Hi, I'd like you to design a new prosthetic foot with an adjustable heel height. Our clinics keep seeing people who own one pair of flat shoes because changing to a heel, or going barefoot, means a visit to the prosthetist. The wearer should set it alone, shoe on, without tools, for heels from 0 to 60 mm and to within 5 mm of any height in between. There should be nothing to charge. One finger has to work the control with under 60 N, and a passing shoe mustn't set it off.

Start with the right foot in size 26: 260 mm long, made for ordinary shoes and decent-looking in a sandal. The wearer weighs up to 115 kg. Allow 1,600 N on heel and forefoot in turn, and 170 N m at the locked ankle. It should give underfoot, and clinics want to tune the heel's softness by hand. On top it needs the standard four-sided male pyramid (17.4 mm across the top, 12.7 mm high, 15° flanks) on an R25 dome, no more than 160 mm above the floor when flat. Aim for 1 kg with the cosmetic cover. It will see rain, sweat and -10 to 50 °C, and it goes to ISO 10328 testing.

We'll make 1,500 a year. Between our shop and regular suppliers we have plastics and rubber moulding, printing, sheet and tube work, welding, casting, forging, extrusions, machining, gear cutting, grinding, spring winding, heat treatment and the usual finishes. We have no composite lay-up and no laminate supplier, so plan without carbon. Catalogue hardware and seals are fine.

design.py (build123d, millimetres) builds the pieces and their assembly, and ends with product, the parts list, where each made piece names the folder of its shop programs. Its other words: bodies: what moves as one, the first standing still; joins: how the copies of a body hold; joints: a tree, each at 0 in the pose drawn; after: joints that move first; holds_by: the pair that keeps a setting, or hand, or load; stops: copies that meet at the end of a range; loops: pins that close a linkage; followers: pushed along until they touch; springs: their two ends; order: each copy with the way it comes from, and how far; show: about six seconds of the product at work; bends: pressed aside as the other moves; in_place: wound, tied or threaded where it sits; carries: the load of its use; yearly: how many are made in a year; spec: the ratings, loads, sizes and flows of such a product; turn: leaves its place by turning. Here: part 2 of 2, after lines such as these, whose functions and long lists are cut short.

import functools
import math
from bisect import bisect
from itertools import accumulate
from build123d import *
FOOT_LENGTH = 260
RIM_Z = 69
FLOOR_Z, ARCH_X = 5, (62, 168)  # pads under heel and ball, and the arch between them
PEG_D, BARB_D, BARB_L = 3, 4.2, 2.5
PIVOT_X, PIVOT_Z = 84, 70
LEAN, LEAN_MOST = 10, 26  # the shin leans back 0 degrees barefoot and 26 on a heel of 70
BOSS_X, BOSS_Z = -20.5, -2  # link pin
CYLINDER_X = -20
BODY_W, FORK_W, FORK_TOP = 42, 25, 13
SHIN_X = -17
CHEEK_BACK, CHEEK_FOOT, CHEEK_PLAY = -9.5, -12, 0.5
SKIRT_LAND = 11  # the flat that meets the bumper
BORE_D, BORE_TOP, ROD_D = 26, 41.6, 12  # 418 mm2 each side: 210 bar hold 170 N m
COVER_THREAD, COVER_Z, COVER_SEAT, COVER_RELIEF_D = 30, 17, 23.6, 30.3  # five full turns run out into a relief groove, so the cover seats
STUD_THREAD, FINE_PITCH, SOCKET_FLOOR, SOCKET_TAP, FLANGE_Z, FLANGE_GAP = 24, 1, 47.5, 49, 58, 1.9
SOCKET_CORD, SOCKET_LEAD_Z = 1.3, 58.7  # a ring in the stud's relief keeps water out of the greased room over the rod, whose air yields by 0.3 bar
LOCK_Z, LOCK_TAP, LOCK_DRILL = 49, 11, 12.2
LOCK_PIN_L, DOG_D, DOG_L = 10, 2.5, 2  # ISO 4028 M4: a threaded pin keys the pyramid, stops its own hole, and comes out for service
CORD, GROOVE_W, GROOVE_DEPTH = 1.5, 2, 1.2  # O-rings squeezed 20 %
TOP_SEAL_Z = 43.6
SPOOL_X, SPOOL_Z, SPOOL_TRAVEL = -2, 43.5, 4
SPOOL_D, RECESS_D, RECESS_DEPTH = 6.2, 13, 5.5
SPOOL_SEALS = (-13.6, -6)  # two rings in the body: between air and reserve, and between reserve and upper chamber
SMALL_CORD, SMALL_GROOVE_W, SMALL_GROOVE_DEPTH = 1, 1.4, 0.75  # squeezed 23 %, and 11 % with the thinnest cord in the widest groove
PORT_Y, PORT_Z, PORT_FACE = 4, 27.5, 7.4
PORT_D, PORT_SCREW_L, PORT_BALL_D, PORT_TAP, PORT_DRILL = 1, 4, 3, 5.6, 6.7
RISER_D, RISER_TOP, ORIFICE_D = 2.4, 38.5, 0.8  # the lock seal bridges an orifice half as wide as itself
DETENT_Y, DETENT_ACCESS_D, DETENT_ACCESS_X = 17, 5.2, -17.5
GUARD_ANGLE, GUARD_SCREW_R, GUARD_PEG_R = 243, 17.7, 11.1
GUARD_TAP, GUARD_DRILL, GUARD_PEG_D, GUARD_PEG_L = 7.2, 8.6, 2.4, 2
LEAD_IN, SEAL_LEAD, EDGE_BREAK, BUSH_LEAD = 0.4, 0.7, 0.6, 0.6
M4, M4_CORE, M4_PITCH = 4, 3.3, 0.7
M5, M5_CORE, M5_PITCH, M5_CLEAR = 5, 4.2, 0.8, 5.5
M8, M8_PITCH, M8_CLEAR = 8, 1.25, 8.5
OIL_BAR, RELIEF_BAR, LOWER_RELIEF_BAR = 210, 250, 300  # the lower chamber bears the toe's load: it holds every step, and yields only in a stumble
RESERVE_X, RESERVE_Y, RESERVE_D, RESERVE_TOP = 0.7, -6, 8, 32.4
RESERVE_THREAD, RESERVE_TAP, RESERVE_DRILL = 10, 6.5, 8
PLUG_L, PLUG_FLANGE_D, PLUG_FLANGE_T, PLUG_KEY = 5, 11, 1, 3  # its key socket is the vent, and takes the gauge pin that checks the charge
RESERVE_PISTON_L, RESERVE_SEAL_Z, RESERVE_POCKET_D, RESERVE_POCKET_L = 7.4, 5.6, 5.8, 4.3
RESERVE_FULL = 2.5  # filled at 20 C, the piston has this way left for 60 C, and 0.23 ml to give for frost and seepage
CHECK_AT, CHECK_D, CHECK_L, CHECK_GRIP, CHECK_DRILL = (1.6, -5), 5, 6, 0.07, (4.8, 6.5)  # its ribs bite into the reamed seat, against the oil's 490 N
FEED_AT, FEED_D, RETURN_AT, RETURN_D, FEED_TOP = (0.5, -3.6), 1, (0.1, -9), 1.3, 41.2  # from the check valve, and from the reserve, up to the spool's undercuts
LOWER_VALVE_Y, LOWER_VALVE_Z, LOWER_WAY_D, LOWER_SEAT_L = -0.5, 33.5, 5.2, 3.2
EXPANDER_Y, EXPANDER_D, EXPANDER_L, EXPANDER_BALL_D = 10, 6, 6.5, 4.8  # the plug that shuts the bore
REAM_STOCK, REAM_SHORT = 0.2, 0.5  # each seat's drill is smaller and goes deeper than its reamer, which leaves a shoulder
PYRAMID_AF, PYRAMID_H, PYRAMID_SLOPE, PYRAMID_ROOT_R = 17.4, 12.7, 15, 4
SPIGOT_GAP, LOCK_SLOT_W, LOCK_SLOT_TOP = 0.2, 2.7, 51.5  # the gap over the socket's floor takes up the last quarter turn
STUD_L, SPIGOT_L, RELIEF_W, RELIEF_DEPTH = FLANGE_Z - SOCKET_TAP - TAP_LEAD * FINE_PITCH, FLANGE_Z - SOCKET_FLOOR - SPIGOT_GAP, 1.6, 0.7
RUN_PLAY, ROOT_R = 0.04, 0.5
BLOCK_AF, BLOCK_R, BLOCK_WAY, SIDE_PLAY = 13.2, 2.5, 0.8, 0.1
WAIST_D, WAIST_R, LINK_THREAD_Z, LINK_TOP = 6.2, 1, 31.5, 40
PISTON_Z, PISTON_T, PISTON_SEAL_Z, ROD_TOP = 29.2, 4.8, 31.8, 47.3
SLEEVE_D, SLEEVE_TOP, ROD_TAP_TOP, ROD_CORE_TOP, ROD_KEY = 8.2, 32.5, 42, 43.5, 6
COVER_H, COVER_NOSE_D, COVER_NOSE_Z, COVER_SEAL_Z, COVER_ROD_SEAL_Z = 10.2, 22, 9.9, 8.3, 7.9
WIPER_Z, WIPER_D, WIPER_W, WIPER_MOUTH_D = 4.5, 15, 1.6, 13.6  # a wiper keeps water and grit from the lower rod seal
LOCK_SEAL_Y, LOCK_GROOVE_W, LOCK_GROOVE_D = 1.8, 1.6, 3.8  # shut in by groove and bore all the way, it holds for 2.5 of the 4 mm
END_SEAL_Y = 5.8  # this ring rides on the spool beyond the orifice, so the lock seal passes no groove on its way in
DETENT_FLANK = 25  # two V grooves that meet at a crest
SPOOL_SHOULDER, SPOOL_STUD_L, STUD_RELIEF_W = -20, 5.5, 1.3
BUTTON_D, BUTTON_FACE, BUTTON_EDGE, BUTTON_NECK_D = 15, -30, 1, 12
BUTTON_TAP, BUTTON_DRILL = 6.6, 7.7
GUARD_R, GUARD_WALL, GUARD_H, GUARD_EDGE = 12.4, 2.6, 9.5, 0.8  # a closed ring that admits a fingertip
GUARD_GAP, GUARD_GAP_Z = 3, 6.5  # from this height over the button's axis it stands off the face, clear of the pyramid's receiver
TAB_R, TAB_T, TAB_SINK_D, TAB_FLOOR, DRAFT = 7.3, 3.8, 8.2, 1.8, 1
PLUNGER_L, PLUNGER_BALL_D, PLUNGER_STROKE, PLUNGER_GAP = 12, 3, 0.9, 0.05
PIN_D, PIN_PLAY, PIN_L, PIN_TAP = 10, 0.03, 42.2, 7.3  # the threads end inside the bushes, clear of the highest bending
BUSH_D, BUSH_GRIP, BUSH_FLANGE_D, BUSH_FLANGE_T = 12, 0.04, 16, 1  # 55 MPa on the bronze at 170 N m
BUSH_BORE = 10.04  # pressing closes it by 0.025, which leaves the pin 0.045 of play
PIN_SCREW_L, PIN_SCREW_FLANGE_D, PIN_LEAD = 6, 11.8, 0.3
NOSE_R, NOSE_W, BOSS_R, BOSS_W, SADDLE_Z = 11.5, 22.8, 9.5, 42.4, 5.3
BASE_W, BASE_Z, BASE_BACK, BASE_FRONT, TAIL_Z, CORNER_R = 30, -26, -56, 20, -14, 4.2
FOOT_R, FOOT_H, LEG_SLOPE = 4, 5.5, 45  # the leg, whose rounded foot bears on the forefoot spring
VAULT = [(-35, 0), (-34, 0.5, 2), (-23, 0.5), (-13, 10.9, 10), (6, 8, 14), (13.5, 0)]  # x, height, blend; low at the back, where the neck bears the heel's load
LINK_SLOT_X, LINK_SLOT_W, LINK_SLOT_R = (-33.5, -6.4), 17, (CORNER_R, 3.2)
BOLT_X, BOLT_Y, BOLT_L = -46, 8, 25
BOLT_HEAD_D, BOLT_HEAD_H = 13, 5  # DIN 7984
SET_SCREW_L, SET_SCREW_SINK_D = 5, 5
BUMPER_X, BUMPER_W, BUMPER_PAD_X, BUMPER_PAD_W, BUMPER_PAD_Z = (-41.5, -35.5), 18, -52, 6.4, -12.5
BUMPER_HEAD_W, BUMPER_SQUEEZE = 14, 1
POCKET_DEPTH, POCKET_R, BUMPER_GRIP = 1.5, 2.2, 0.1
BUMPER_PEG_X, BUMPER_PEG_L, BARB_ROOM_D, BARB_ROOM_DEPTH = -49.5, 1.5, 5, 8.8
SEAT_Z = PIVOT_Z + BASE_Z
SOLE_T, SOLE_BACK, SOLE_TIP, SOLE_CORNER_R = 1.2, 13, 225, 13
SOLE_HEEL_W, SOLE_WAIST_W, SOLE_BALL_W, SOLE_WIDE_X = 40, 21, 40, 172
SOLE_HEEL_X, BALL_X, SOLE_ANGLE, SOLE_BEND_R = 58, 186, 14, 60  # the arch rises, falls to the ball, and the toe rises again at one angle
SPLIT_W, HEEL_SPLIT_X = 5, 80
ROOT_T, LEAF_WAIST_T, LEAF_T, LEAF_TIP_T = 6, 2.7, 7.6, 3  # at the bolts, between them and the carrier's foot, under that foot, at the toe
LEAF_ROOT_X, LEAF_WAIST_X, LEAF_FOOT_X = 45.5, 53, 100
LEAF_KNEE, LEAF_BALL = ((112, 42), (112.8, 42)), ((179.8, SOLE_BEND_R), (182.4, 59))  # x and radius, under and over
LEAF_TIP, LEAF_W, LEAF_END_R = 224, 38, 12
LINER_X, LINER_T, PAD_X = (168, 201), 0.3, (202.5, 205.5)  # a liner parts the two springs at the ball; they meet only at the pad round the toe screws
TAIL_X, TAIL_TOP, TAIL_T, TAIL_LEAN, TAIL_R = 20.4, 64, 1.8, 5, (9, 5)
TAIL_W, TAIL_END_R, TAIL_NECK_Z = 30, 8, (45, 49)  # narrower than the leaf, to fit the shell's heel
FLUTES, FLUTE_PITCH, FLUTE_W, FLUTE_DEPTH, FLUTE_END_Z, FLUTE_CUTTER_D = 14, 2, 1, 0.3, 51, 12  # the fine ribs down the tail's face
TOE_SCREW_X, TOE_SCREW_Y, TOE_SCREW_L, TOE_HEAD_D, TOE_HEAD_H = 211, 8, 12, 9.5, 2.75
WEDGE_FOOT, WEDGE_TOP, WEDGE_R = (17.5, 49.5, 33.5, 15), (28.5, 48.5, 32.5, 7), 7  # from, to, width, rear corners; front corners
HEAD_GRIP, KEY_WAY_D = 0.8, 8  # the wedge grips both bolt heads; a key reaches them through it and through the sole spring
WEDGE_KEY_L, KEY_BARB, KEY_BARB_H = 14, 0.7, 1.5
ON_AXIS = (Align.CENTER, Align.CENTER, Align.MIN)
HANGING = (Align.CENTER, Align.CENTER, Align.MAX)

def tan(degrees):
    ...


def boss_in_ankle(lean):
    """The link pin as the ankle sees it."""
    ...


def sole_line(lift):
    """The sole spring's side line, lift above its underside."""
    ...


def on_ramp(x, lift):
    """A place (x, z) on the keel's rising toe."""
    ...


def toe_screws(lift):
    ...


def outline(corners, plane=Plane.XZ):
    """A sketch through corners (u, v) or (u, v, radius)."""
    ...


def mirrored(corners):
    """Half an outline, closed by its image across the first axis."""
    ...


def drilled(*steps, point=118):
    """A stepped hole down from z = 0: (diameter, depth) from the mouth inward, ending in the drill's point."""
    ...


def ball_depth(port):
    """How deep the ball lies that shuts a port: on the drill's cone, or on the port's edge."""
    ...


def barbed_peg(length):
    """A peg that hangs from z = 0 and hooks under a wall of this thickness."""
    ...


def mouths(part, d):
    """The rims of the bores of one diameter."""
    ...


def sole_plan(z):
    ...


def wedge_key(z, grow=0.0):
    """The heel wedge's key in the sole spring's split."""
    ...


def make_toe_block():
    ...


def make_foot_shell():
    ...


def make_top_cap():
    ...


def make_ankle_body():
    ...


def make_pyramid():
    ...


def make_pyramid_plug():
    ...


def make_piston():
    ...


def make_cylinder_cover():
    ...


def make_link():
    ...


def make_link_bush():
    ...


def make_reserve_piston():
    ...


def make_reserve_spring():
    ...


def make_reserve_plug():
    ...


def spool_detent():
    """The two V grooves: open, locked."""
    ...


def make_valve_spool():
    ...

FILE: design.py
def button_profile():
    head, neck, under = BUTTON_D / 2, BUTTON_NECK_D / 2, -BODY_W / 2 - SPOOL_TRAVEL
    return [(0, BUTTON_FACE), (head, BUTTON_FACE, BUTTON_EDGE), (head, under), (neck, under), (neck, SPOOL_SHOULDER - LEAD_IN), (neck - LEAD_IN, SPOOL_SHOULDER), (0, SPOOL_SHOULDER)]


def make_button():
    with BuildPart() as button:
        revolve(outline(button_profile()), Axis.Z)
        with Locations((0, 0, SPOOL_SHOULDER)):
            add(drilled((M4, BUTTON_TAP), (M4_CORE, BUTTON_DRILL)), mode=Mode.SUBTRACT)
    return button.part


def make_button_guard():
    with BuildPart() as guard:
        inner, slope = GUARD_R - GUARD_WALL, GUARD_H * tan(DRAFT)
        revolve(outline([(inner, 0), (GUARD_R, 0), (GUARD_R - slope, GUARD_H, GUARD_EDGE), (inner + slope, GUARD_H, GUARD_EDGE)]), Axis.Z)
        with Locations(Rotation(0, 0, -GUARD_ANGLE) * Location((0, GUARD_GAP_Z, 0))):
            Box(2 * GUARD_R, GUARD_R, GUARD_GAP, align=(Align.CENTER, Align.MIN, Align.MIN), mode=Mode.SUBTRACT)
        with BuildSketch():
            with Locations((GUARD_SCREW_R, 0)):
                Circle(TAB_R)
                Rectangle(GUARD_SCREW_R, 2 * TAB_R, align=(Align.MAX, Align.CENTER))
            Circle(GUARD_R - GUARD_WALL / 2, mode=Mode.SUBTRACT)
        extrude(amount=TAB_T, taper=DRAFT)
        fillet(guard.faces().filter_by_position(Axis.Z, TAB_T - 0.01, TAB_T + 0.01).edges().filter_by(lambda edge: (edge @ 0.5).X > GUARD_SCREW_R), GUARD_EDGE)
        with Locations((GUARD_SCREW_R, 0, TAB_T)):
            CounterBoreHole(M4 / 2 + 0.25, TAB_SINK_D / 2, TAB_T - TAB_FLOOR)
        with Locations((GUARD_PEG_R, 0, 0)):  # keeps the guard from turning
            Cone(GUARD_PEG_D / 2 - 0.15, GUARD_PEG_D / 2 - 0.05, GUARD_PEG_L, align=HANGING)
    return guard.part


# ================================================================ carrier and pins
def on_leg(z):
    """A place (x, z) on the sloping front of the carrier's leg."""
    return BASE_FRONT - (z - BASE_Z - FOOT_H) / tan(LEG_SLOPE), z


def base_side():
    """The carrier's wide part: the seat on the spring, the vault, the leg, the ledges under the cheeks, and the tail."""
    ledge, vault = CHEEK_FOOT - CHEEK_PLAY, [(x, BASE_Z + high, *blend) for x, high, *blend in VAULT]
    with BuildSketch() as side:
        add(outline([(BASE_BACK, BASE_Z, 1), *vault, (BASE_FRONT, BASE_Z, FOOT_R), (*on_leg(BASE_Z + FOOT_H), 3), on_leg(ledge), (BOSS_X + BOSS_R, ledge, BOSS_R),
                     (BOSS_X + BOSS_R, BOSS_Z), (BOSS_X - BOSS_R, BOSS_Z), (BOSS_X - BOSS_R, TAIL_Z, CORNER_R), (BASE_BACK, TAIL_Z, 2)], Plane.XY))
        with Locations((BOSS_X, BOSS_Z)):
            Circle(BOSS_R)
    return Plane.XZ * side.sketch


def nose_side():
    """The carrier's narrow part, which lies between the cheeks."""
    ledge, chin = CHEEK_FOOT - CHEEK_PLAY, on_leg(-NOSE_R / 2)
    with BuildSketch() as side:
        add(Plane.XZ.to_local_coords(base_side()))
        Circle(NOSE_R)
        add(outline([(BOSS_X, ledge), on_leg(ledge), chin, (0, SADDLE_Z), (BOSS_X, SADDLE_Z)], Plane.XY))
        saddle = side.vertices().filter_by_position(Axis.Y, SADDLE_Z - 0.1, SADDLE_Z + 0.1)
        fillet([*saddle, side.vertices().sort_by_distance(chin)[0]], CORNER_R)
    return Plane.XZ * side.sketch


def bumper_plan(z, grow=0.0):
    (x0, x1), head, pad, r = BUMPER_X, BUMPER_W / 2 + grow, BUMPER_PAD_W / 2 + grow, POCKET_R + grow
    half = [(x1 + grow, head, r), (x0 - grow, head, r), (x0 - grow, pad, POCKET_R - grow), (BUMPER_PAD_X - grow, pad, r)]
    return outline(mirrored(half), Plane.XY.offset(z))


def link_slot():
    return outline(mirrored([(x, LINK_SLOT_W / 2, r) for x, r in zip(LINK_SLOT_X, LINK_SLOT_R)]), Plane.XY)


def make_carrier():
    with BuildPart() as carrier:
        extrude(base_side(), BASE_W / 2, both=True)
        extrude(nose_side(), NOSE_W / 2, both=True)
        with Locations(Plane.XZ):
            with Locations((BOSS_X, BOSS_Z)):
                Cylinder(BOSS_R, BOSS_W)
                Hole(PIN_D / 2)
            Hole(PIN_D / 2)
        chamfer(mouths(carrier.part, PIN_D), PIN_LEAD)
        extrude(link_slot(), -BASE_Z, both=True, mode=Mode.SUBTRACT)
        extrude(bumper_plan(TAIL_Z - POCKET_DEPTH), 2 * POCKET_DEPTH, (0, 0, 1), mode=Mode.SUBTRACT)
        with Locations((BOLT_X, -BOLT_Y, TAIL_Z), (BOLT_X, BOLT_Y, TAIL_Z)):
            Hole(M8 / 2)
        with Locations(Plane((BUMPER_PEG_X, 0, BASE_Z), z_dir=(0, 0, -1))):  # for the bumper's peg and its barb
            add(drilled((BARB_ROOM_D, BARB_ROOM_DEPTH)), mode=Mode.SUBTRACT)
            Hole(PEG_D / 2, TAIL_Z - BASE_Z)
        with Locations(Plane.YZ.offset(NOSE_R)):  # set screw on the main pin
            CounterSinkHole(M4 / 2, SET_SCREW_SINK_D / 2, depth=NOSE_R, counter_sink_angle=90)
    return carrier.part


def make_bumper():
    floor = TAIL_Z - POCKET_DEPTH
    land = Plane.XY.offset(SKIRT_LAND + BUMPER_SQUEEZE).location
    with BuildPart() as bumper:
        extrude(bumper_plan(floor, BUMPER_GRIP), BUMPER_PAD_Z - floor, (0, 0, 1))
        with BuildSketch(Plane.XY.offset(BUMPER_PAD_Z)):
            with Locations((sum(BUMPER_X) / 2, 0)):
                RectangleRounded(BUMPER_X[1] - BUMPER_X[0], BUMPER_HEAD_W, POCKET_R)
        extrude(amount=-BUMPER_PAD_Z, taper=2 * DRAFT)
        split(bisect_by=Plane(Rotation(0, -LEAN_MOST, 0) * land), keep=Keep.BOTTOM)  # parallel to the skirt's land at the highest heel
        fillet(bumper.faces().sort_by(Axis.Z)[-1].edges(), ROOT_R)
        with Locations((BUMPER_PEG_X, 0, floor)):
            add(barbed_peg(BUMPER_PEG_L))
    return bumper.part


def make_pivot_pin():
    with BuildPart() as pin:
        Cylinder((PIN_D - PIN_PLAY) / 2, PIN_L)
        chamfer(pin.edges().filter_by(GeomType.CIRCLE), LEAD_IN)
        Hole(M5_CORE / 2)
        with Locations(Plane.XY.offset(PIN_L / 2), Plane.XY.reverse().offset(PIN_L / 2)):
            Hole(M5 / 2, PIN_TAP)
    return pin.part


def bush_profile():
    """From the cheek's inner face outward."""
    bore, seat, flange, end, c = BUSH_BORE / 2, (BUSH_D + BUSH_GRIP) / 2, BUSH_FLANGE_D / 2, (BODY_W - FORK_W) / 2, PIN_LEAD
    return [(bore + c, end), (seat - c / 2, end), (seat, end - BUSH_LEAD), (seat, 0, ROOT_R), (flange, 0), (flange, -BUSH_FLANGE_T), (bore + c, -BUSH_FLANGE_T),
            (bore, c - BUSH_FLANGE_T), (bore, end - c)]


def make_pivot_bush():
    with BuildPart() as bush:
        revolve(outline(bush_profile()), Axis.Z)
    return bush.part


# ================================================================ keel
def on_tail(z, thick=0.0):
    """A place (x, z) on the tail's back, or that far ahead of it."""
    return TAIL_X + thick + (TAIL_TOP - z) * tan(TAIL_LEAN), z


def leaf_under():
    root, waist, foot = (SEAT_Z - t for t in (ROOT_T, LEAF_WAIST_T, LEAF_T))
    (knee, knee_r), (ball, ball_r), lined = LEAF_KNEE[0], LEAF_BALL[0], SOLE_T + LINER_T
    return [on_tail(TAIL_TOP), (*on_tail(root), TAIL_R[0]), (LEAF_ROOT_X, root, 3), (LEAF_WAIST_X, waist, 8), (LEAF_FOOT_X, foot, 30), (knee, foot, knee_r),
            (*on_ramp(ball, lined), ball_r - LINER_T), (*on_ramp(PAD_X[0], lined), 8), (*on_ramp(PAD_X[1], SOLE_T), 8), on_ramp(FOOT_LENGTH, SOLE_T)]


def leaf_over():
    (knee, knee_r), (ball, ball_r), lift = LEAF_KNEE[1], LEAF_BALL[1], SOLE_T + LEAF_TIP_T
    return [on_ramp(FOOT_LENGTH, lift), (*on_ramp(ball, lift), ball_r), (knee, SEAT_Z, knee_r), (*on_tail(SEAT_Z, TAIL_T), TAIL_R[1]), on_tail(TAIL_TOP, TAIL_T)]


def leaf_side():
    with BuildSketch() as side:
        add(outline(leaf_under() + leaf_over(), Plane.XY))
        Rectangle(2 * LEAF_TIP, FOOT_LENGTH, mode=Mode.INTERSECT)
    return Plane.XZ * side.sketch

def flute_line():
    """The way of the flutes' cutter down the tail's face, as (x, z)."""
    ahead = TAIL_T + FLUTE_CUTTER_D / 2 - FLUTE_DEPTH
    return on_tail(TAIL_TOP + FLUTE_CUTTER_D / 2, ahead), on_tail(FLUTE_END_Z, ahead)


def keel_bolts(z):
    return [(PIVOT_X + BOLT_X, side * BOLT_Y, z) for side in (-1, 1)]


def make_forefoot_spring():
    half, (top, end) = LEAF_W / 2, flute_line()
    with BuildPart() as flute:
        with BuildSketch(Plane.XZ):
            SlotCenterPoint(top, end, FLUTE_CUTTER_D)
        extrude(amount=FLUTE_W / 2, both=True)
    with BuildPart() as leaf:
        extrude(leaf_side(), half, both=True)
        fillet(leaf.faces().sort_by(Axis.X)[-1].edges().filter_by(Axis.Z), LEAF_END_R)
        side = [(half, 0), (half, TAIL_NECK_Z[0]), (TAIL_W / 2, TAIL_NECK_Z[1]), (TAIL_W / 2, TAIL_TOP, TAIL_END_R)]
        extrude(outline(side + [(-y, *rest) for y, *rest in side[::-1]], Plane.YZ), FOOT_LENGTH, (1, 0, 0), mode=Mode.INTERSECT)
        with GridLocations(0, FLUTE_PITCH, 1, FLUTES):
            add(flute.part, mode=Mode.SUBTRACT)
        with Locations(*keel_bolts(SEAT_Z)):
            Hole(M8_CLEAR / 2)
        with Locations(*toe_screws(SOLE_T + LEAF_TIP_T)):
            Hole(M5_CLEAR / 2, LEAF_TIP_T)
    return leaf.part


def make_sole_spring():
    with BuildPart() as sole:
        extrude(outline(sole_line(0) + sole_line(SOLE_T)[::-1]), SOLE_BALL_W, both=True)
        extrude(sole_plan(0), RIM_Z, (0, 0, 1), mode=Mode.INTERSECT)
        with BuildSketch():
            SlotCenterPoint((0, 0), (HEEL_SPLIT_X, 0), SPLIT_W)
        extrude(amount=RIM_Z, mode=Mode.SUBTRACT)
        with Locations(*keel_bolts(FLOOR_Z)):
            Hole(KEY_WAY_D / 2)
        with Locations(*toe_screws(SOLE_T)):
            Hole(M5_CLEAR / 2, SOLE_T)
    return sole.part


def make_heel_wedge():  # the middle one of three hardnesses, changed by hand; it gives 11 mm under 1230 N
    floor, top = FLOOR_Z + SOLE_T, SEAT_Z - ROOT_T
    with BuildPart() as wedge:
        loft([outline(mirrored([(back, width / 2, corner), (front, width / 2, WEDGE_R)]), Plane.XY.offset(z))
              for z, (back, front, width, corner) in ((floor, WEDGE_FOOT), (SEAT_Z - LEAF_WAIST_T, WEDGE_TOP))], ruled=True)
        extrude(outline([*leaf_under(), (FOOT_LENGTH, TAIL_TOP)]), LEAF_W, both=True, mode=Mode.SUBTRACT)
        with Locations(*keel_bolts(top)):
            CounterBoreHole(KEY_WAY_D / 2, (BOLT_HEAD_D - HEAD_GRIP) / 2, BOLT_HEAD_H)
            CounterSinkHole(KEY_WAY_D / 2, BOLT_HEAD_D / 2 + LEAD_IN, counter_sink_angle=90)
        extrude(wedge_key(floor), SOLE_T, (0, 0, -1))
        extrude(wedge_key(FLOOR_Z, KEY_BARB), KEY_BARB_H, (0, 0, -1), taper=35)  # hooks under the sole spring
    return wedge.part


# ================================================================ bought parts
def socket_screw(head, d, length, key, key_depth):
    """head: its outline from the shank to the top, as (radius, height) or (radius, height, blend)."""
    top, tip = head[-1][1], 0.1 * d
    with BuildPart() as screw:
        revolve(outline([(0, -length), (d / 2 - tip, -length), (d / 2, tip - length), *head, (0, top)]), Axis.Z)
        with BuildSketch(Plane.XY.offset(top)):
            RegularPolygon(key / 2, 6, major_radius=False)
        extrude(amount=-key_depth, mode=Mode.SUBTRACT)
    return screw.part


def button_head_screw(d, length, head_d, head_h, key, flange_d=0.0):
    rim = 0.9 if flange_d else 0.15 * head_h
    with BuildPart() as screw:
        with BuildSketch(Plane.XZ):
            with BuildLine():
                RadiusArc((0.65 * key, head_h), (head_d / 2, rim), 0.55 * head_d)
                flange = [(flange_d / 2 - 0.3, rim), (flange_d / 2, rim - 0.3), (flange_d / 2, 0)] if flange_d else [(head_d / 2, 0)]
                Polyline((head_d / 2, rim), *flange, (d / 2, 0), (d / 2, 0.1 * d - length), (0.4 * d, -length), (0, -length), (0, head_h), (0.65 * key, head_h))
            make_face()
        revolve(axis=Axis.Z)
        with BuildSketch(Plane.XY.offset(head_h)):
            RegularPolygon(key / 2, 6, major_radius=False)
        extrude(amount=-0.6 * head_h, mode=Mode.SUBTRACT)
    return screw.part


def make_pin_screw():
    return button_head_screw(M5, PIN_SCREW_L, 9.5, 2.75, 3, PIN_SCREW_FLANGE_D)


def make_guard_screw():
    return button_head_screw(M4, 8, 7.6, 2.2, 2.5)


def make_keel_bolt():
    return socket_screw([(M8 / 2, 0), (BOLT_HEAD_D / 2, 0), (BOLT_HEAD_D / 2, BOLT_HEAD_H, 0.8)], M8, BOLT_L, 5, 3.8)


def make_toe_screw():
    return button_head_screw(M5, TOE_SCREW_L, TOE_HEAD_D, TOE_HEAD_H, 3)


def make_set_screw():
    return socket_screw([(M4 / 2, 0)], M4, SET_SCREW_L, 2, 2)


def make_check_valve():
    with BuildPart() as valve:
        Cylinder(CHECK_D / 2 - 0.1, CHECK_L, align=ON_AXIS)
        with Locations(*[(0, 0, z) for z in (0, 1.2, 2.4)]):
            Cylinder((CHECK_D + CHECK_GRIP) / 2, 0.7, align=ON_AXIS)
        with Locations(Plane.XY.reverse(), Plane.XY.offset(CHECK_L)):  # its two ports
            Hole(FEED_D, 1)
    return valve.part


def make_relief_valve():
    """The same insert with a stronger relief spring."""
    return make_check_valve()


def make_relief_plug():
    """As set: the ball is driven into the sleeve, whose ribs bite into the bore."""
    with BuildPart() as plug:
        Cylinder((EXPANDER_D - REAM_STOCK) / 2, EXPANDER_L, align=ON_AXIS)
        with Locations(*[(0, 0, z) for z in (2, 3.2, 4.4)]):
            Cylinder((EXPANDER_D + CHECK_GRIP) / 2, 0.7, align=ON_AXIS)
        with Locations((0, 0, EXPANDER_L)):
            Hole(EXPANDER_BALL_D / 2 - 0.2, EXPANDER_BALL_D / 2)
        add(ball(EXPANDER_BALL_D, EXPANDER_L - EXPANDER_BALL_D / 2 - 0.4))
    return plug.part


def make_lock_pin():
    """From the shoulder over its dog point."""
    with BuildPart() as pin:
        with Locations((0, 0, LOCK_PIN_L - DOG_L)):
            add(socket_screw([(M4 / 2, 0)], M4, LOCK_PIN_L - DOG_L, 2, 2.5))
        Cylinder(DOG_D / 2, DOG_L, align=HANGING)
        chamfer(pin.edges().sort_by(Axis.Z)[0], 0.2)
    return pin.part


def make_keel_liner():
    with BuildPart() as liner:
        extrude(outline(sole_line(SOLE_T) + sole_line(SOLE_T + LINER_T)[::-1]), LEAF_W / 2, both=True)
        extrude(outline(mirrored([(x, LEAF_W) for x in LINER_X]), Plane.XY), RIM_Z, (0, 0, 1), mode=Mode.INTERSECT)
    return liner.part


def make_port_screw():
    return socket_screw([(M4 / 2, 0)], M4, PORT_SCREW_L, 2, 1.5)


def make_toe_nut():
    with BuildPart() as nut:
        with BuildSketch():
            RegularPolygon(4, 6, major_radius=False)
        extrude(amount=4.7)
        with Locations((0, 0, 4.7)):
            Cone(3.75, 3.2, 1.5, align=ON_AXIS)
        Hole(M5 / 2)
    return nut.part


def o_ring(bore, cord):
    with BuildPart() as ring:
        Torus((bore + cord) / 2, cord / 2)
    return ring.part


def make_bore_seal():
    return o_ring(23.5, CORD)


def make_rod_seal():
    return o_ring(11.8, CORD)


def make_spool_seal():
    return o_ring(6, SMALL_CORD)


def make_reserve_seal():
    return o_ring(6.2, SMALL_CORD)


def make_end_seal():
    return o_ring(4.5, SMALL_CORD)


def make_pyramid_seal():
    return o_ring(22, SOCKET_CORD)


def make_rod_wiper():
    """A ring in the cover's groove, with a lip that points out along the rod."""
    rod, outer, half = ROD_D / 2, WIPER_D / 2, WIPER_W / 2
    with BuildPart() as wiper:
        revolve(outline([(outer, -half), (outer, half), (rod + 0.3, half), (rod + 0.3, -0.3), (rod - 0.1, -1.4), (rod + 0.3, -1.6), (WIPER_MOUTH_D / 2 - 0.1, -half)]), Axis.Z)
    return wiper.part


def make_lock_seal():
    """An O-ring under a PTFE cap whose lips reach down both its sides."""
    bore, half, cap = SPOOL_D / 2, LOCK_GROOVE_W / 2 - 0.05, 0.35
    with BuildPart() as seal:
        add(o_ring(LOCK_GROOVE_D - 0.2, SMALL_CORD))
        revolve(outline([(bore - 2 * cap, -half), (bore, -half), (bore, half), (bore - 2 * cap, half), (bore - cap - 0.05, half / 2), (bore - cap - 0.05, -half / 2)]), Axis.Z)
    return seal.part


def ball(d, z=0.0):
    with BuildPart() as sphere:
        with Locations((0, 0, z)):
            Sphere(d / 2)
    return sphere.part


def make_port_ball():
    return ball(PORT_BALL_D)


def make_plunger_ball():
    return ball(PLUNGER_BALL_D, PLUNGER_STROKE - PLUNGER_BALL_D / 2)


def make_plunger_body():
    with BuildPart() as body:
        Cylinder(M5 / 2, PLUNGER_L, align=HANGING)
        chamfer(body.edges().filter_by(GeomType.CIRCLE), 0.08 * M5)
        Cylinder(PLUNGER_BALL_D / 2 - 0.02, 0.15, align=HANGING, mode=Mode.SUBTRACT)  # rolled in, keeps the ball
        with Locations((0, 0, -0.15)):
            Cylinder(PLUNGER_BALL_D / 2 + 0.05, 0.6 * PLUNGER_L, align=HANGING, mode=Mode.SUBTRACT)
        with Locations((0, 0, -PLUNGER_L)):
            Box(2 * M5, 0.8, 1, align=ON_AXIS, mode=Mode.SUBTRACT)
    return body.part


# ================================================================ places
CARRIER = Location((PIVOT_X, 0, PIVOT_Z))
ANKLE = CARRIER * Rotation(0, -LEAN, 0)
MEDIAL, LATERAL, FORWARD, DOWN = (-90, 0, 0), (90, 0, 0), (0, 90, 0), (180, 0, 0)  # where a piece's z points
PISTON = ANKLE * Location((CYLINDER_X, 0, boss_in_ankle(LEAN).Z))
COVER = ANKLE * Location((CYLINDER_X, 0, COVER_Z))
BLOCK = ANKLE * Location(boss_in_ankle(LEAN), MEDIAL)
RESERVE = ANKLE * Location((RESERVE_X, RESERVE_Y, FORK_TOP))
RESERVE_PISTON = RESERVE * Location((0, 0, PLUG_L + RESERVE_FULL))
SPOOL = ANKLE * Location((SPOOL_X, 0, SPOOL_Z), MEDIAL)
GUARD = ANKLE * Location((SPOOL_X, -BODY_W / 2, SPOOL_Z), LATERAL) * Rotation(0, 0, GUARD_ANGLE)
PYRAMID = ANKLE * Location((SHIN_X, 0, FLANGE_Z))
LOCK = ANKLE * Location((SHIN_X, math.sqrt((STUD_THREAD / 2 - RELIEF_DEPTH) ** 2 - (LOCK_SLOT_W / 2) ** 2), LOCK_Z), MEDIAL)  # its shoulder bears on the slot's edges
PLUNGER = ANKLE * Location((SPOOL_X - SPOOL_D / 2 - PLUNGER_GAP, DETENT_Y, SPOOL_Z), FORWARD)
DETENT = SPOOL * Location((-spool_detent()[3][0] - PLUNGER_BALL_D / 2 / math.cos(math.radians(DETENT_FLANK)) + PLUNGER_BALL_D / 2 - PLUNGER_STROKE, 0, DETENT_Y), FORWARD)
PORTS = [ANKLE * Location((PORT_FACE - ball_depth(PORT_D), PORT_Y, PORT_Z), FORWARD), ANKLE * Location((SPOOL_X, PORT_Y, FORK_TOP + ball_depth(RISER_D)), DOWN)]
SIDES = ((-1, LATERAL), (1, MEDIAL))


def point(place, *at):
    return list((place * Location(at or (0, 0, 0))).position)


def way(x, y, z):
    """A direction or move of the ankle."""
    return list(Vector(x, y, z).rotate(Axis.Y, -LEAN))


if __name__ == "__main__":
    pivot_pin, pin_screw, pivot_bush, keel_bolt = make_pivot_pin(), make_pin_screw(), make_pivot_bush(), make_keel_bolt()
    bore_seal, rod_seal, spool_seal, port_ball, port_screw = make_bore_seal(), make_rod_seal(), make_spool_seal(), make_port_ball(), make_port_screw()
    toe_screw, toe_nut = make_toe_screw(), make_toe_nut()
    assembly = Compound(children=[
        Location() * make_foot_shell(),  # Foot shell-1
        Location() * make_toe_block(),  # Toe block-1
        Location((0, 0, RIM_Z)) * make_top_cap(),  # Top cap-1
        Location() * make_sole_spring(),  # Sole spring-1
        Location() * make_keel_liner(),  # Keel liner-1
        Location() * make_forefoot_spring(),  # Forefoot spring-1
        Location() * make_heel_wedge(),  # Heel wedge-1
        *[place * Rotation(*DOWN) * toe_screw for place in toe_screws(0)],  # Toe screw
        *[place * toe_nut for place in toe_screws(SOLE_T + LEAF_TIP_T)],  # Toe nut
        *[Location(at, DOWN) * keel_bolt for at in keel_bolts(SEAT_Z - ROOT_T)],  # Keel bolt
        CARRIER * make_carrier(),  # Carrier-1
        CARRIER * make_bumper(),  # Bumper-1
        CARRIER * Location((0, 0, 0), MEDIAL) * pivot_pin,  # Pivot pin-1
        CARRIER * Location((BOSS_X, 0, BOSS_Z), MEDIAL) * pivot_pin,  # Pivot pin-2
        *[CARRIER * Location((0, s * PIN_L / 2, 0), turn) * pin_screw for s, turn in SIDES],  # Pin screw
        *[CARRIER * Location((BOSS_X, s * BOSS_W / 2, BOSS_Z), turn) * pin_screw for s, turn in SIDES],  # Pin screw
        CARRIER * Location(((PIN_D - PIN_PLAY) / 2 + SET_SCREW_L, 0, 0), FORWARD) * make_set_screw(),  # Set screw-1
        ANKLE * make_ankle_body(),  # Ankle body-1
        *[ANKLE * Location((0, s * FORK_W / 2, 0), turn) * pivot_bush for s, turn in SIDES],  # Pivot bush
        PYRAMID * make_pyramid(),  # Pyramid-1
        PYRAMID * Location((0, 0, -RELIEF_W / 2)) * make_pyramid_seal(),  # Pyramid seal-1
        LOCK * make_lock_pin(),  # Lock pin-1
        PYRAMID * Location((0, 0, PYRAMID_H)) * make_pyramid_plug(),  # Pyramid plug-1
        COVER * make_cylinder_cover(),  # Cylinder cover-1
        PISTON * make_piston(),  # Piston-1
        PISTON * Location((0, 0, PISTON_SEAL_Z)) * bore_seal,  # Bore seal-1
        COVER * Location((0, 0, COVER_SEAL_Z)) * bore_seal,  # Bore seal-2
        ANKLE * Location((CYLINDER_X, 0, TOP_SEAL_Z)) * rod_seal,  # Rod seal-1
        COVER * Location((0, 0, COVER_ROD_SEAL_Z)) * rod_seal,  # Rod seal-2
        COVER * Location((0, 0, WIPER_Z)) * make_rod_wiper(),  # Rod wiper-1
        PISTON * make_link(),  # Link-1
        BLOCK * make_link_bush(),  # Link bush-1
        ANKLE * Location((*CHECK_AT, RESERVE_TOP)) * make_check_valve(),  # Check valve-1
        ANKLE * Location((RESERVE_X, LOWER_VALVE_Y, LOWER_VALVE_Z), MEDIAL) * make_relief_valve(),  # Relief valve-1
        ANKLE * Location((RESERVE_X, EXPANDER_Y, LOWER_VALVE_Z), MEDIAL) * make_relief_plug(),  # Relief plug-1
        RESERVE_PISTON * make_reserve_piston(),  # Reserve piston-1
        RESERVE_PISTON * Location((0, 0, RESERVE_SEAL_Z)) * make_reserve_seal(),  # Reserve seal-1
        RESERVE * make_reserve_spring(),  # Reserve spring-1
        RESERVE * make_reserve_plug(),  # Reserve plug-1
        SPOOL * make_valve_spool(),  # Valve spool-1
        *[SPOOL * Location((0, 0, y)) * spool_seal for y in SPOOL_SEALS],  # Spool seal
        SPOOL * Location((0, 0, LOCK_SEAL_Y)) * make_lock_seal(),  # Lock seal-1
        SPOOL * Location((0, 0, END_SEAL_Y)) * make_end_seal(),  # End seal-1
        SPOOL * make_button(),  # Button-1
        GUARD * make_button_guard(),  # Button guard-1
        GUARD * Location((GUARD_SCREW_R, 0, TAB_FLOOR)) * make_guard_screw(),  # Guard screw-1
        PLUNGER * make_plunger_body(),  # Plunger body-1
        DETENT * make_plunger_ball(),  # Plunger ball-1
        *[port * port_ball for port in PORTS],  # Port ball
        *[port * Location((0, 0, PORT_BALL_D / 2 + PORT_SCREW_L)) * port_screw for port in PORTS],  # Port screw
    ])


def thread(male, d, pitch, start, end):
    return {"male": male, "d": d, "pitch": pitch, "from": list(start), "to": list(end)}


SKIN_COLOUR, GREEN, BLACK = "#dfb69c plastic", "#4fa581 plastic", "#17161a anodised"
ALUMINIUM, HARD_STAINLESS, BRONZE = "aluminium 7075-T6", "stainless steel 420", "phosphor bronze"
PLUNGER_NAME = "ball plunger M5 x 12, slot, steel, heavy spring 19 to 27 N"
UP, UP_THE_SHIN, DOWN_THE_SHIN, ACROSS = [0, 0, 1], way(0, 0, 1), way(0, 0, -1), [0, 1, 0]
OFF_THE_TOE = Vector(0, 0, 1).rotate(Axis.Y, -SOLE_ANGLE)
HEEL_RANGE = [-LEAN, LEAN_MOST - LEAN]
PISTON_RANGE = [(boss_in_ankle(lean) - boss_in_ankle(LEAN)).Z for lean in (0, LEAN_MOST)]
BLOCK_RANGE = [CYLINDER_X + side * BLOCK_WAY - boss_in_ankle(LEAN).X for side in (-1, 1)]
RESERVE_RANGE = [-RESERVE_FULL, RESERVE_TOP - FORK_TOP - PLUG_L - RESERVE_FULL - RESERVE_PISTON_L]

product = {
    "name": "Prosthetic foot with adjustable heel height",
    "yearly": 1500,
    "pieces": {
        "Foot shell": {"folder": "foot_shell", "material": "rubber", "finish": SKIN_COLOUR},
        "Toe block": {"folder": "toe_block", "material": "rubber", "finish": SKIN_COLOUR},  # cast polyurethane of 70 Shore A, which bears the keel's edges
        "Top cap": {"folder": "top_cap", "material": "TPU", "finish": "#e2bfab plastic"},
        "Sole spring": {"folder": "sole_spring", "material": "stainless spring steel 301", "finish": "stainless steel"},
        "Forefoot spring": {"folder": "forefoot_spring", "material": "spring steel", "finish": "dark grey zinc flake"},
        "Heel wedge": {"folder": "heel_wedge", "material": "rubber", "finish": "grey plastic"},
        "Carrier": {"folder": "carrier", "material": ALUMINIUM, "finish": BLACK},
        "Bumper": {"folder": "bumper", "material": "TPU", "finish": "#14805a plastic"},
        "Pivot pin": {"folder": "pivot_pin", "material": HARD_STAINLESS, "finish": "stainless steel"},
        "Pivot bush": {"folder": "pivot_bush", "material": BRONZE, "finish": "bronze"},
        "Link bush": {"folder": "link_bush", "material": BRONZE, "finish": "bronze"},
        "Ankle body": {"folder": "ankle_body", "material": ALUMINIUM, "finish": BLACK, "threads": [
            thread(False, COVER_THREAD, FINE_PITCH, (CYLINDER_X, 0, COVER_Z), (CYLINDER_X, 0, COVER_SEAT - RELIEF_W)),
            thread(False, STUD_THREAD, FINE_PITCH, (SHIN_X, 0, FLANGE_Z - FLANGE_GAP), (SHIN_X, 0, SOCKET_TAP))]},
        "Pyramid": {"folder": "pyramid", "material": HARD_STAINLESS, "finish": "stainless steel", "threads": [
            thread(True, STUD_THREAD, FINE_PITCH, (0, 0, -RELIEF_W), (0, 0, -STUD_L))]},
        "Pyramid plug": {"folder": "pyramid_plug", "material": "TPU", "finish": GREEN},
        "Cylinder cover": {"folder": "cylinder_cover", "material": ALUMINIUM, "finish": "dark grey anodised aluminium", "threads": [
            thread(True, COVER_THREAD, FINE_PITCH, (0, 0, 0), (0, 0, COVER_SEAT - COVER_Z))]},
        "Piston": {"folder": "piston", "material": HARD_STAINLESS, "finish": "stainless steel", "threads": [
            thread(False, M8, FINE_PITCH, (0, 0, SLEEVE_TOP), (0, 0, ROD_TAP_TOP))]},
        "Link": {"folder": "link", "material": HARD_STAINLESS, "finish": "stainless steel", "threads": [
            thread(True, M8, FINE_PITCH, (0, 0, LINK_THREAD_Z), (0, 0, LINK_TOP))]},
        "Reserve piston": {"folder": "reserve_piston", "material": "acetal (POM)", "finish": "white plastic"},
        "Reserve spring": {"folder": "reserve_spring", "material": "stainless spring steel 301", "finish": "stainless steel"},
        "Reserve plug": {"folder": "reserve_plug", "material": "stainless steel 303", "finish": "stainless steel", "threads": [
            thread(True, RESERVE_THREAD, FINE_PITCH, (0, 0, STUD_RELIEF_W), (0, 0, PLUG_L))]},
        "Valve spool": {"folder": "valve_spool", "material": HARD_STAINLESS, "finish": "stainless steel", "threads": [
            thread(True, M4, M4_PITCH, (0, 0, SPOOL_SHOULDER - STUD_RELIEF_W), (0, 0, SPOOL_SHOULDER - SPOOL_STUD_L))]},
        "Button": {"folder": "button", "material": "aluminium 6061-T6", "finish": BLACK, "threads": [
            thread(False, M4, M4_PITCH, (0, 0, SPOOL_SHOULDER), (0, 0, SPOOL_SHOULDER - BUTTON_TAP))]},
        "Button guard": {"folder": "button_guard", "material": "PA6-GF30", "finish": "#17161a plastic"},
        "Keel bolt": {"bought": f"low head socket cap screw DIN 7984 M8 x {BOLT_L}, class 010.9", "material": "bolt steel 23MnB4", "finish": "grey zinc flake", "grams": 12.5,  # at 22 N m
                      "threads": [thread(True, M8, M8_PITCH, (0, 0, 0), (0, 0, -BOLT_L))]},
        "Keel liner": {"bought": f"self-adhesive polyester wear tape {LEAF_W} x {LINER_T}, cut to length", "material": "PET", "finish": "white plastic", "grams": 0.5},
        "Toe screw": {"bought": f"ISO7380 M5x{TOE_SCREW_L}", "finish": "stainless steel"},
        "Toe nut": {"bought": "ISO7040 M5", "finish": "stainless steel"},
        "Pin screw": {"bought": f"flanged button head socket screw M5 x {PIN_SCREW_L}, ISO 7380-2, stainless", "material": "stainless steel", "finish": "stainless steel", "grams": 2.2,
                      "threads": [thread(True, M5, M5_PITCH, (0, 0, 0), (0, 0, -PIN_SCREW_L))]},
        "Set screw": {"bought": f"ISO4026 M4x{SET_SCREW_L}", "finish": "stainless steel"},
        "Guard screw": {"bought": "ISO7380 M4x8", "finish": "stainless steel"},
        "Lock pin": {"bought": f"dog point socket set screw M4 x {LOCK_PIN_L}, ISO 4028, stainless", "material": "stainless steel", "finish": "stainless steel", "grams": 0.65,
                     "threads": [thread(True, M4, M4_PITCH, (0, 0, 0), (0, 0, LOCK_PIN_L - DOG_L))]},
        "Port screw": {"bought": f"ISO4026 M4x{PORT_SCREW_L}", "finish": "stainless steel"},
        "Port ball": {"bought": f"BALL {PORT_BALL_D}", "finish": "stainless steel"},
        "Check valve": {"bought": f"ribbed insert check valve {CHECK_D} x {CHECK_L} with reverse relief, leak-tight, stainless, 400 bar, opens at 0.3 bar, relieves at {RELIEF_BAR} bar",
                        "material": "stainless steel", "finish": "stainless steel", "grams": 0.8},
        "Relief valve": {"bought": f"ribbed insert check valve {CHECK_D} x {CHECK_L} with reverse relief, leak-tight, stainless, 400 bar, opens at 0.3 bar, relieves at {LOWER_RELIEF_BAR} bar",
                         "material": "stainless steel", "finish": "stainless steel", "grams": 0.8},
        "Relief plug": {"bought": f"ball expander sealing plug {EXPANDER_D} x {EXPANDER_L}, stainless, 450 bar", "material": "stainless steel", "finish": "stainless steel", "grams": 1.2},
        "Lock seal": {"bought": "capped piston seal 6.2 x 3.8 x 1.6, PTFE channel on an NBR O-ring, 350 bar", "material": "rubber NBR", "finish": "#6b5b4a plastic", "grams": 0.04},
        "Bore seal": {"bought": "ORING 23.5x1.5", "material": "TPU"},  # hydraulic polyurethane of 93 Shore A, for 400 bar without back-up rings
        "Rod seal": {"bought": "ORING 11.8x1.5", "material": "TPU"},  # the same polyurethane
        "End seal": {"bought": "ORING 4.5x1", "material": "rubber NBR"},  # 90 Shore A
        "Spool seal": {"bought": "ORING 6x1", "material": "rubber NBR"},  # 80 Shore A
        "Reserve seal": {"bought": "ORING 6.2x1", "material": "rubber NBR"},  # 70 Shore A, so that it drags little
        "Pyramid seal": {"bought": f"ORING 22x{SOCKET_CORD}", "material": "rubber NBR"},  # 70 Shore A
        "Rod wiper": {"bought": f"snap-in rod wiper {ROD_D} x {WIPER_D} x {WIPER_W}, NBR 90 Shore A", "material": "rubber NBR", "finish": "black rubber", "grams": 0.12},
        "Plunger body": {"bought": PLUNGER_NAME, "material": "mild steel", "finish": "blackened steel", "grams": 1.4,
                         "threads": [thread(True, M5, M5_PITCH, (0, 0, -PLUNGER_L), (0, 0, 0))]},
        "Plunger ball": {"bought": PLUNGER_NAME, "material": "hardened steel", "finish": "hardened steel", "grams": 0.11},
    },
    "bodies": {
        "foot": ["Foot shell-1"],
        "ankle": ["Ankle body-1", "Pivot bush-1", "Pivot bush-2", "Pyramid-1", "Lock pin-1", "Pyramid plug-1", "Cylinder cover-1", "Bore seal-2", "Rod seal-1", "Rod seal-2",
                  "Spool seal-1", "Spool seal-2", "Button guard-1", "Guard screw-1", "Plunger body-1", "Port ball-1", "Port ball-2", "Port screw-1", "Port screw-2",
                  "Check valve-1", "Relief valve-1", "Relief plug-1", "Reserve plug-1", "Reserve spring-1", "Pyramid seal-1", "Rod wiper-1"],
        "piston": ["Piston-1", "Bore seal-1", "Link-1"],
        "link": ["Link bush-1"],
        "spool": ["Valve spool-1", "Lock seal-1", "End seal-1", "Button-1"],
        "detent": ["Plunger ball-1"],
        "reserve": ["Reserve piston-1", "Reserve seal-1"],
    },
    # Every thread but the nylon-insert nuts' is set with thread locker, the pyramid's and the link's with the high-strength kind; it is not listed as a join
    "joins": [
        ["Top cap-1", "Foot shell-1", "snap"], ["Foot shell-1", "Sole spring-1", "snap"], ["Bumper-1", "Carrier-1", "snap"], ["Pyramid plug-1", "Pyramid-1", "snap"],
        ["Foot shell-1", "Toe block-1", "overmould"],
        ["Heel wedge-1", "Sole spring-1", "snap"], ["Heel wedge-1", "Keel bolt-1", "press"], ["Heel wedge-1", "Keel bolt-2", "press"],  # so it also holds the thin sole spring up
        ["Keel liner-1", "Sole spring-1", "glue"],
        ["Pivot bush-1", "Ankle body-1", "press"], ["Pivot bush-2", "Ankle body-1", "press"], ["Check valve-1", "Ankle body-1", "press"],
        ["Relief valve-1", "Ankle body-1", "press"], ["Relief plug-1", "Ankle body-1", "press"],
    ],
    "joints": [
        {"name": "heel height", "type": "hinge", "on": "foot", "moves": "ankle", "at": point(CARRIER), "axis": [0, -1, 0], "range": HEEL_RANGE, "after": {"button": SPOOL_TRAVEL},
         "holds_by": ["Bore seal-1", "Ankle body-1"]},  # what holds is the oil that the valve shuts in on both sides of this ring, not its friction
        {"name": "piston", "type": "slide", "on": "ankle", "moves": "piston", "at": point(PISTON), "axis": UP_THE_SHIN, "range": PISTON_RANGE},
        {"name": "link", "type": "slide", "on": "piston", "moves": "link", "at": point(BLOCK), "axis": way(1, 0, 0), "range": BLOCK_RANGE},
        {"name": "button", "type": "slide", "on": "ankle", "moves": "spool", "at": point(SPOOL), "axis": ACROSS, "range": [0, SPOOL_TRAVEL], "holds_by": ["Plunger ball-1", "Valve spool-1"]},
        {"name": "detent", "type": "slide", "on": "ankle", "moves": "detent", "at": point(DETENT), "axis": way(-1, 0, 0), "range": [0, PLUNGER_STROKE]},
        {"name": "reserve", "type": "slide", "on": "ankle", "moves": "reserve", "at": point(RESERVE_PISTON), "axis": UP_THE_SHIN, "range": RESERVE_RANGE, "holds_by": "load"},
    ],
    "loops": [{"between": ["link", "foot"], "at": point(BLOCK), "axis": ACROSS}],
    "springs": [{"copy": "Reserve spring-1", "from": ["ankle", point(RESERVE)], "to": ["reserve", point(RESERVE_PISTON, 0, 0, RESERVE_POCKET_L)]}],
    "followers": [{"joint": "detent", "between": ["Plunger ball-1", "Valve spool-1"], "toward": -1}],
    "stops": [
        {"joint": "heel height", "at": HEEL_RANGE[0], "between": ["Piston-1", "Cylinder cover-1"]},  # through the link, so that it bears the wearer with the valve open
        {"joint": "heel height", "at": HEEL_RANGE[1], "between": ["Ankle body-1", "Carrier-1"]},
        {"joint": "button", "at": 0, "between": ["Valve spool-1", "Ankle body-1"]},
        {"joint": "button", "at": SPOOL_TRAVEL, "between": ["Button-1", "Ankle body-1"]},
        {"joint": "reserve", "at": RESERVE_RANGE[0], "between": ["Reserve piston-1", "Reserve plug-1"]},
        {"joint": "reserve", "at": RESERVE_RANGE[1], "between": ["Reserve piston-1", "Ankle body-1"]},
    ],
    # No drives, cables or supply: the wearer sets the ankle by hand, and the oil holds it.
    "bends": [["Bumper-1", "Ankle body-1"]],
    "order": [
        {"group": "piston", "steps": [{"put": ["Piston-1"]}, {"put": ["Bore seal-1"], "from": UP_THE_SHIN, "travel": 25}]},
        {"group": "cover", "steps": [{"put": ["Cylinder cover-1"]}, {"put": ["Bore seal-2", "Rod seal-2"], "from": UP_THE_SHIN, "travel": 15},
                                     {"put": ["Rod wiper-1"], "from": DOWN_THE_SHIN, "travel": 10}]},
        {"group": "spool", "steps": [{"put": ["Valve spool-1"]}, {"put": ["End seal-1"], "from": [0, -1, 0], "travel": 35}, {"put": ["Lock seal-1"], "from": [0, -1, 0], "travel": 30}]},
        {"group": "pyramid", "steps": [{"put": ["Pyramid-1"]}, {"put": ["Pyramid seal-1"], "from": DOWN_THE_SHIN, "travel": 15}]},  # over a sleeve on the thread
        {"group": "reserve", "steps": [{"put": ["Reserve piston-1"]}, {"put": ["Reserve seal-1"], "from": UP_THE_SHIN, "travel": 5}]},
        {"group": "sole", "steps": [{"put": ["Sole spring-1"]}, {"put": ["Heel wedge-1", "Keel liner-1"], "from": UP, "travel": 15}]},

        {"group": "ankle", "steps": [
            {"put": ["Ankle body-1"]},
            {"put": ["Pivot bush-1"], "path": [[0, 10, 0], way(30, 0, 0)]},
            {"put": ["Pivot bush-2"], "path": [[0, -10, 0], way(30, 0, 0)]},  # then a plug gauge of 10.00 must pass both
            {"put": ["Port ball-2", "Check valve-1"], "from": DOWN_THE_SHIN, "travel": 55},
            {"put": ["Relief valve-1"], "from": ACROSS, "travel": 30},
            {"put": ["Relief plug-1"], "from": ACROSS, "travel": 20},  # then a punch drives its ball home
            {"put": ["Port screw-2", "@reserve"], "from": DOWN_THE_SHIN, "travel": 45},
            {"put": ["Spool seal-2"], "from": [0, -1, 0], "travel": 20},  # rings go into inside grooves folded, on a tool, and open out there
            {"put": ["Spool seal-1"], "from": [0, -1, 0], "travel": 15},
            {"put": ["Rod seal-1"], "from": UP_THE_SHIN, "travel": 20},
            {"put": ["@piston"], "from": DOWN_THE_SHIN, "travel": 65},
            {"put": ["@cover"], "from": DOWN_THE_SHIN, "travel": 45},
            {"put": ["Link-1"], "from": DOWN_THE_SHIN, "travel": 60},  # held by its flats, while a key turns the piston through the pyramid's socket
            {"put": ["Link bush-1"], "from": ACROSS, "travel": 35},
            {"put": ["@pyramid"], "from": UP_THE_SHIN, "travel": 15},  # by hand down to the floor, then back until the flanks stand square to the body
            {"put": ["Lock pin-1"], "from": ACROSS, "travel": 15},  # while the thread locker is wet; it cures with a receiver tightened on the pyramid
            {"put": ["Pyramid plug-1"], "from": UP_THE_SHIN, "travel": 8},
            {"put": ["@spool"], "from": ACROSS, "travel": 50},
            {"put": ["Button-1"], "from": [0, -1, 0], "travel": 10},
            {"put": ["Plunger body-1", "Plunger ball-1"], "from": way(-1, 0, 0), "travel": 40},
            {"put": ["Button guard-1"], "from": [0, -1, 0], "travel": 15},
            {"put": ["Guard screw-1"], "from": [0, -1, 0], "travel": 15},
            # Valve open, 5 ml of oil are let in under vacuum and pumped on until the reserve's piston meets a gauge in the plug's thread. Its spring goes in only
            # once the port is shut, or it would drive the charge out through the relief valve's check. The oil is not a piece
            {"put": ["Port ball-1"], "from": way(1, 0, 0), "travel": 15},
            {"put": ["Port screw-1"], "from": way(1, 0, 0), "travel": 15},
            {"put": ["Reserve spring-1"], "from": DOWN_THE_SHIN, "travel": 40},
            {"put": ["Reserve plug-1"], "from": DOWN_THE_SHIN, "travel": 35},
        ]},
        {"group": "keel", "steps": [
            {"put": ["Carrier-1"]},
            {"put": ["Bumper-1"], "from": UP, "travel": 15},
            {"put": ["Forefoot spring-1"], "from": [0, 0, -1], "travel": 30},
            {"put": ["Keel bolt-1", "Keel bolt-2"], "from": [0, 0, -1], "travel": 35},
            {"put": ["@ankle"], "from": UP_THE_SHIN, "travel": 40},
            {"put": ["Pivot pin-1", "Pivot pin-2"], "from": [0, -1, 0], "travel": 50},
            {"put": ["Pin screw-1", "Pin screw-3"], "from": [0, -1, 0], "travel": 12},
            {"put": ["Pin screw-2", "Pin screw-4"], "from": ACROSS, "travel": 12},
            {"put": ["Set screw-1"], "from": [1, 0, 0], "travel": 15},
            {"put": ["@sole"], "from": [0, 0, -1], "travel": 35},
            {"put": ["Toe screw-1", "Toe screw-2"], "from": list(-OFF_THE_TOE), "travel": 15},
            {"put": ["Toe nut-1", "Toe nut-2"], "from": list(OFF_THE_TOE), "travel": 12},
        ]},
        {"put": ["Toe block-1"]},
        {"put": ["Foot shell-1"], "in_place": "poured"},  # cast over the block, in its mould
        {"put": ["@keel"], "turn": {"at": [SOLE_TIP, 0, FLOOR_Z], "axis": ACROSS, "angle": 18}, "path": [[-110, 0, 80]]},
        {"put": ["Top cap-1"], "from": UP_THE_SHIN, "travel": 80},
    ],
    "show": [
        {"move": {"button": SPOOL_TRAVEL}, "seconds": 0.6},
        {"move": {"heel height": HEEL_RANGE[0]}, "seconds": 1.2},
        {"move": {"heel height": HEEL_RANGE[1]}, "seconds": 2.2},
        {"move": {"heel height": 0}, "seconds": 1.4},
        {"move": {"button": 0}, "seconds": 0.6},
    ],
    "carries": [{"on": ["Pyramid-1"], "newtons": 1130}],
    "spec": {
        "size": [FOOT_LENGTH, None, None],
        "grams": 1140,
        "loads": [{"on": "Pyramid-1", "newtons": 1600}, {"joint": "heel height", "newton_metres": 170}, {"in": "Ankle body-1", "bar": LOWER_RELIEF_BAR}],
        "work": [{"drive": "heel height", "by": "hand", "out": "piston", "travel": PISTON_RANGE[1] - PISTON_RANGE[0], "newtons": 80}],  # against seals and oil
        "flows": [{"of": "hydraulic oil", "bar": OIL_BAR, "in": point(ANKLE, CYLINDER_X + 10, 0, COVER_Z + COVER_H + 1), "out": point(ANKLE, CYLINDER_X + 10, 0, BORE_TOP - 1),
                   "open": {"button": SPOOL_TRAVEL}, "shut": {"button": 0}, "bore": 0.5}],  # enough for the whole stroke in 2 s with 10 N on the toes
    },
}
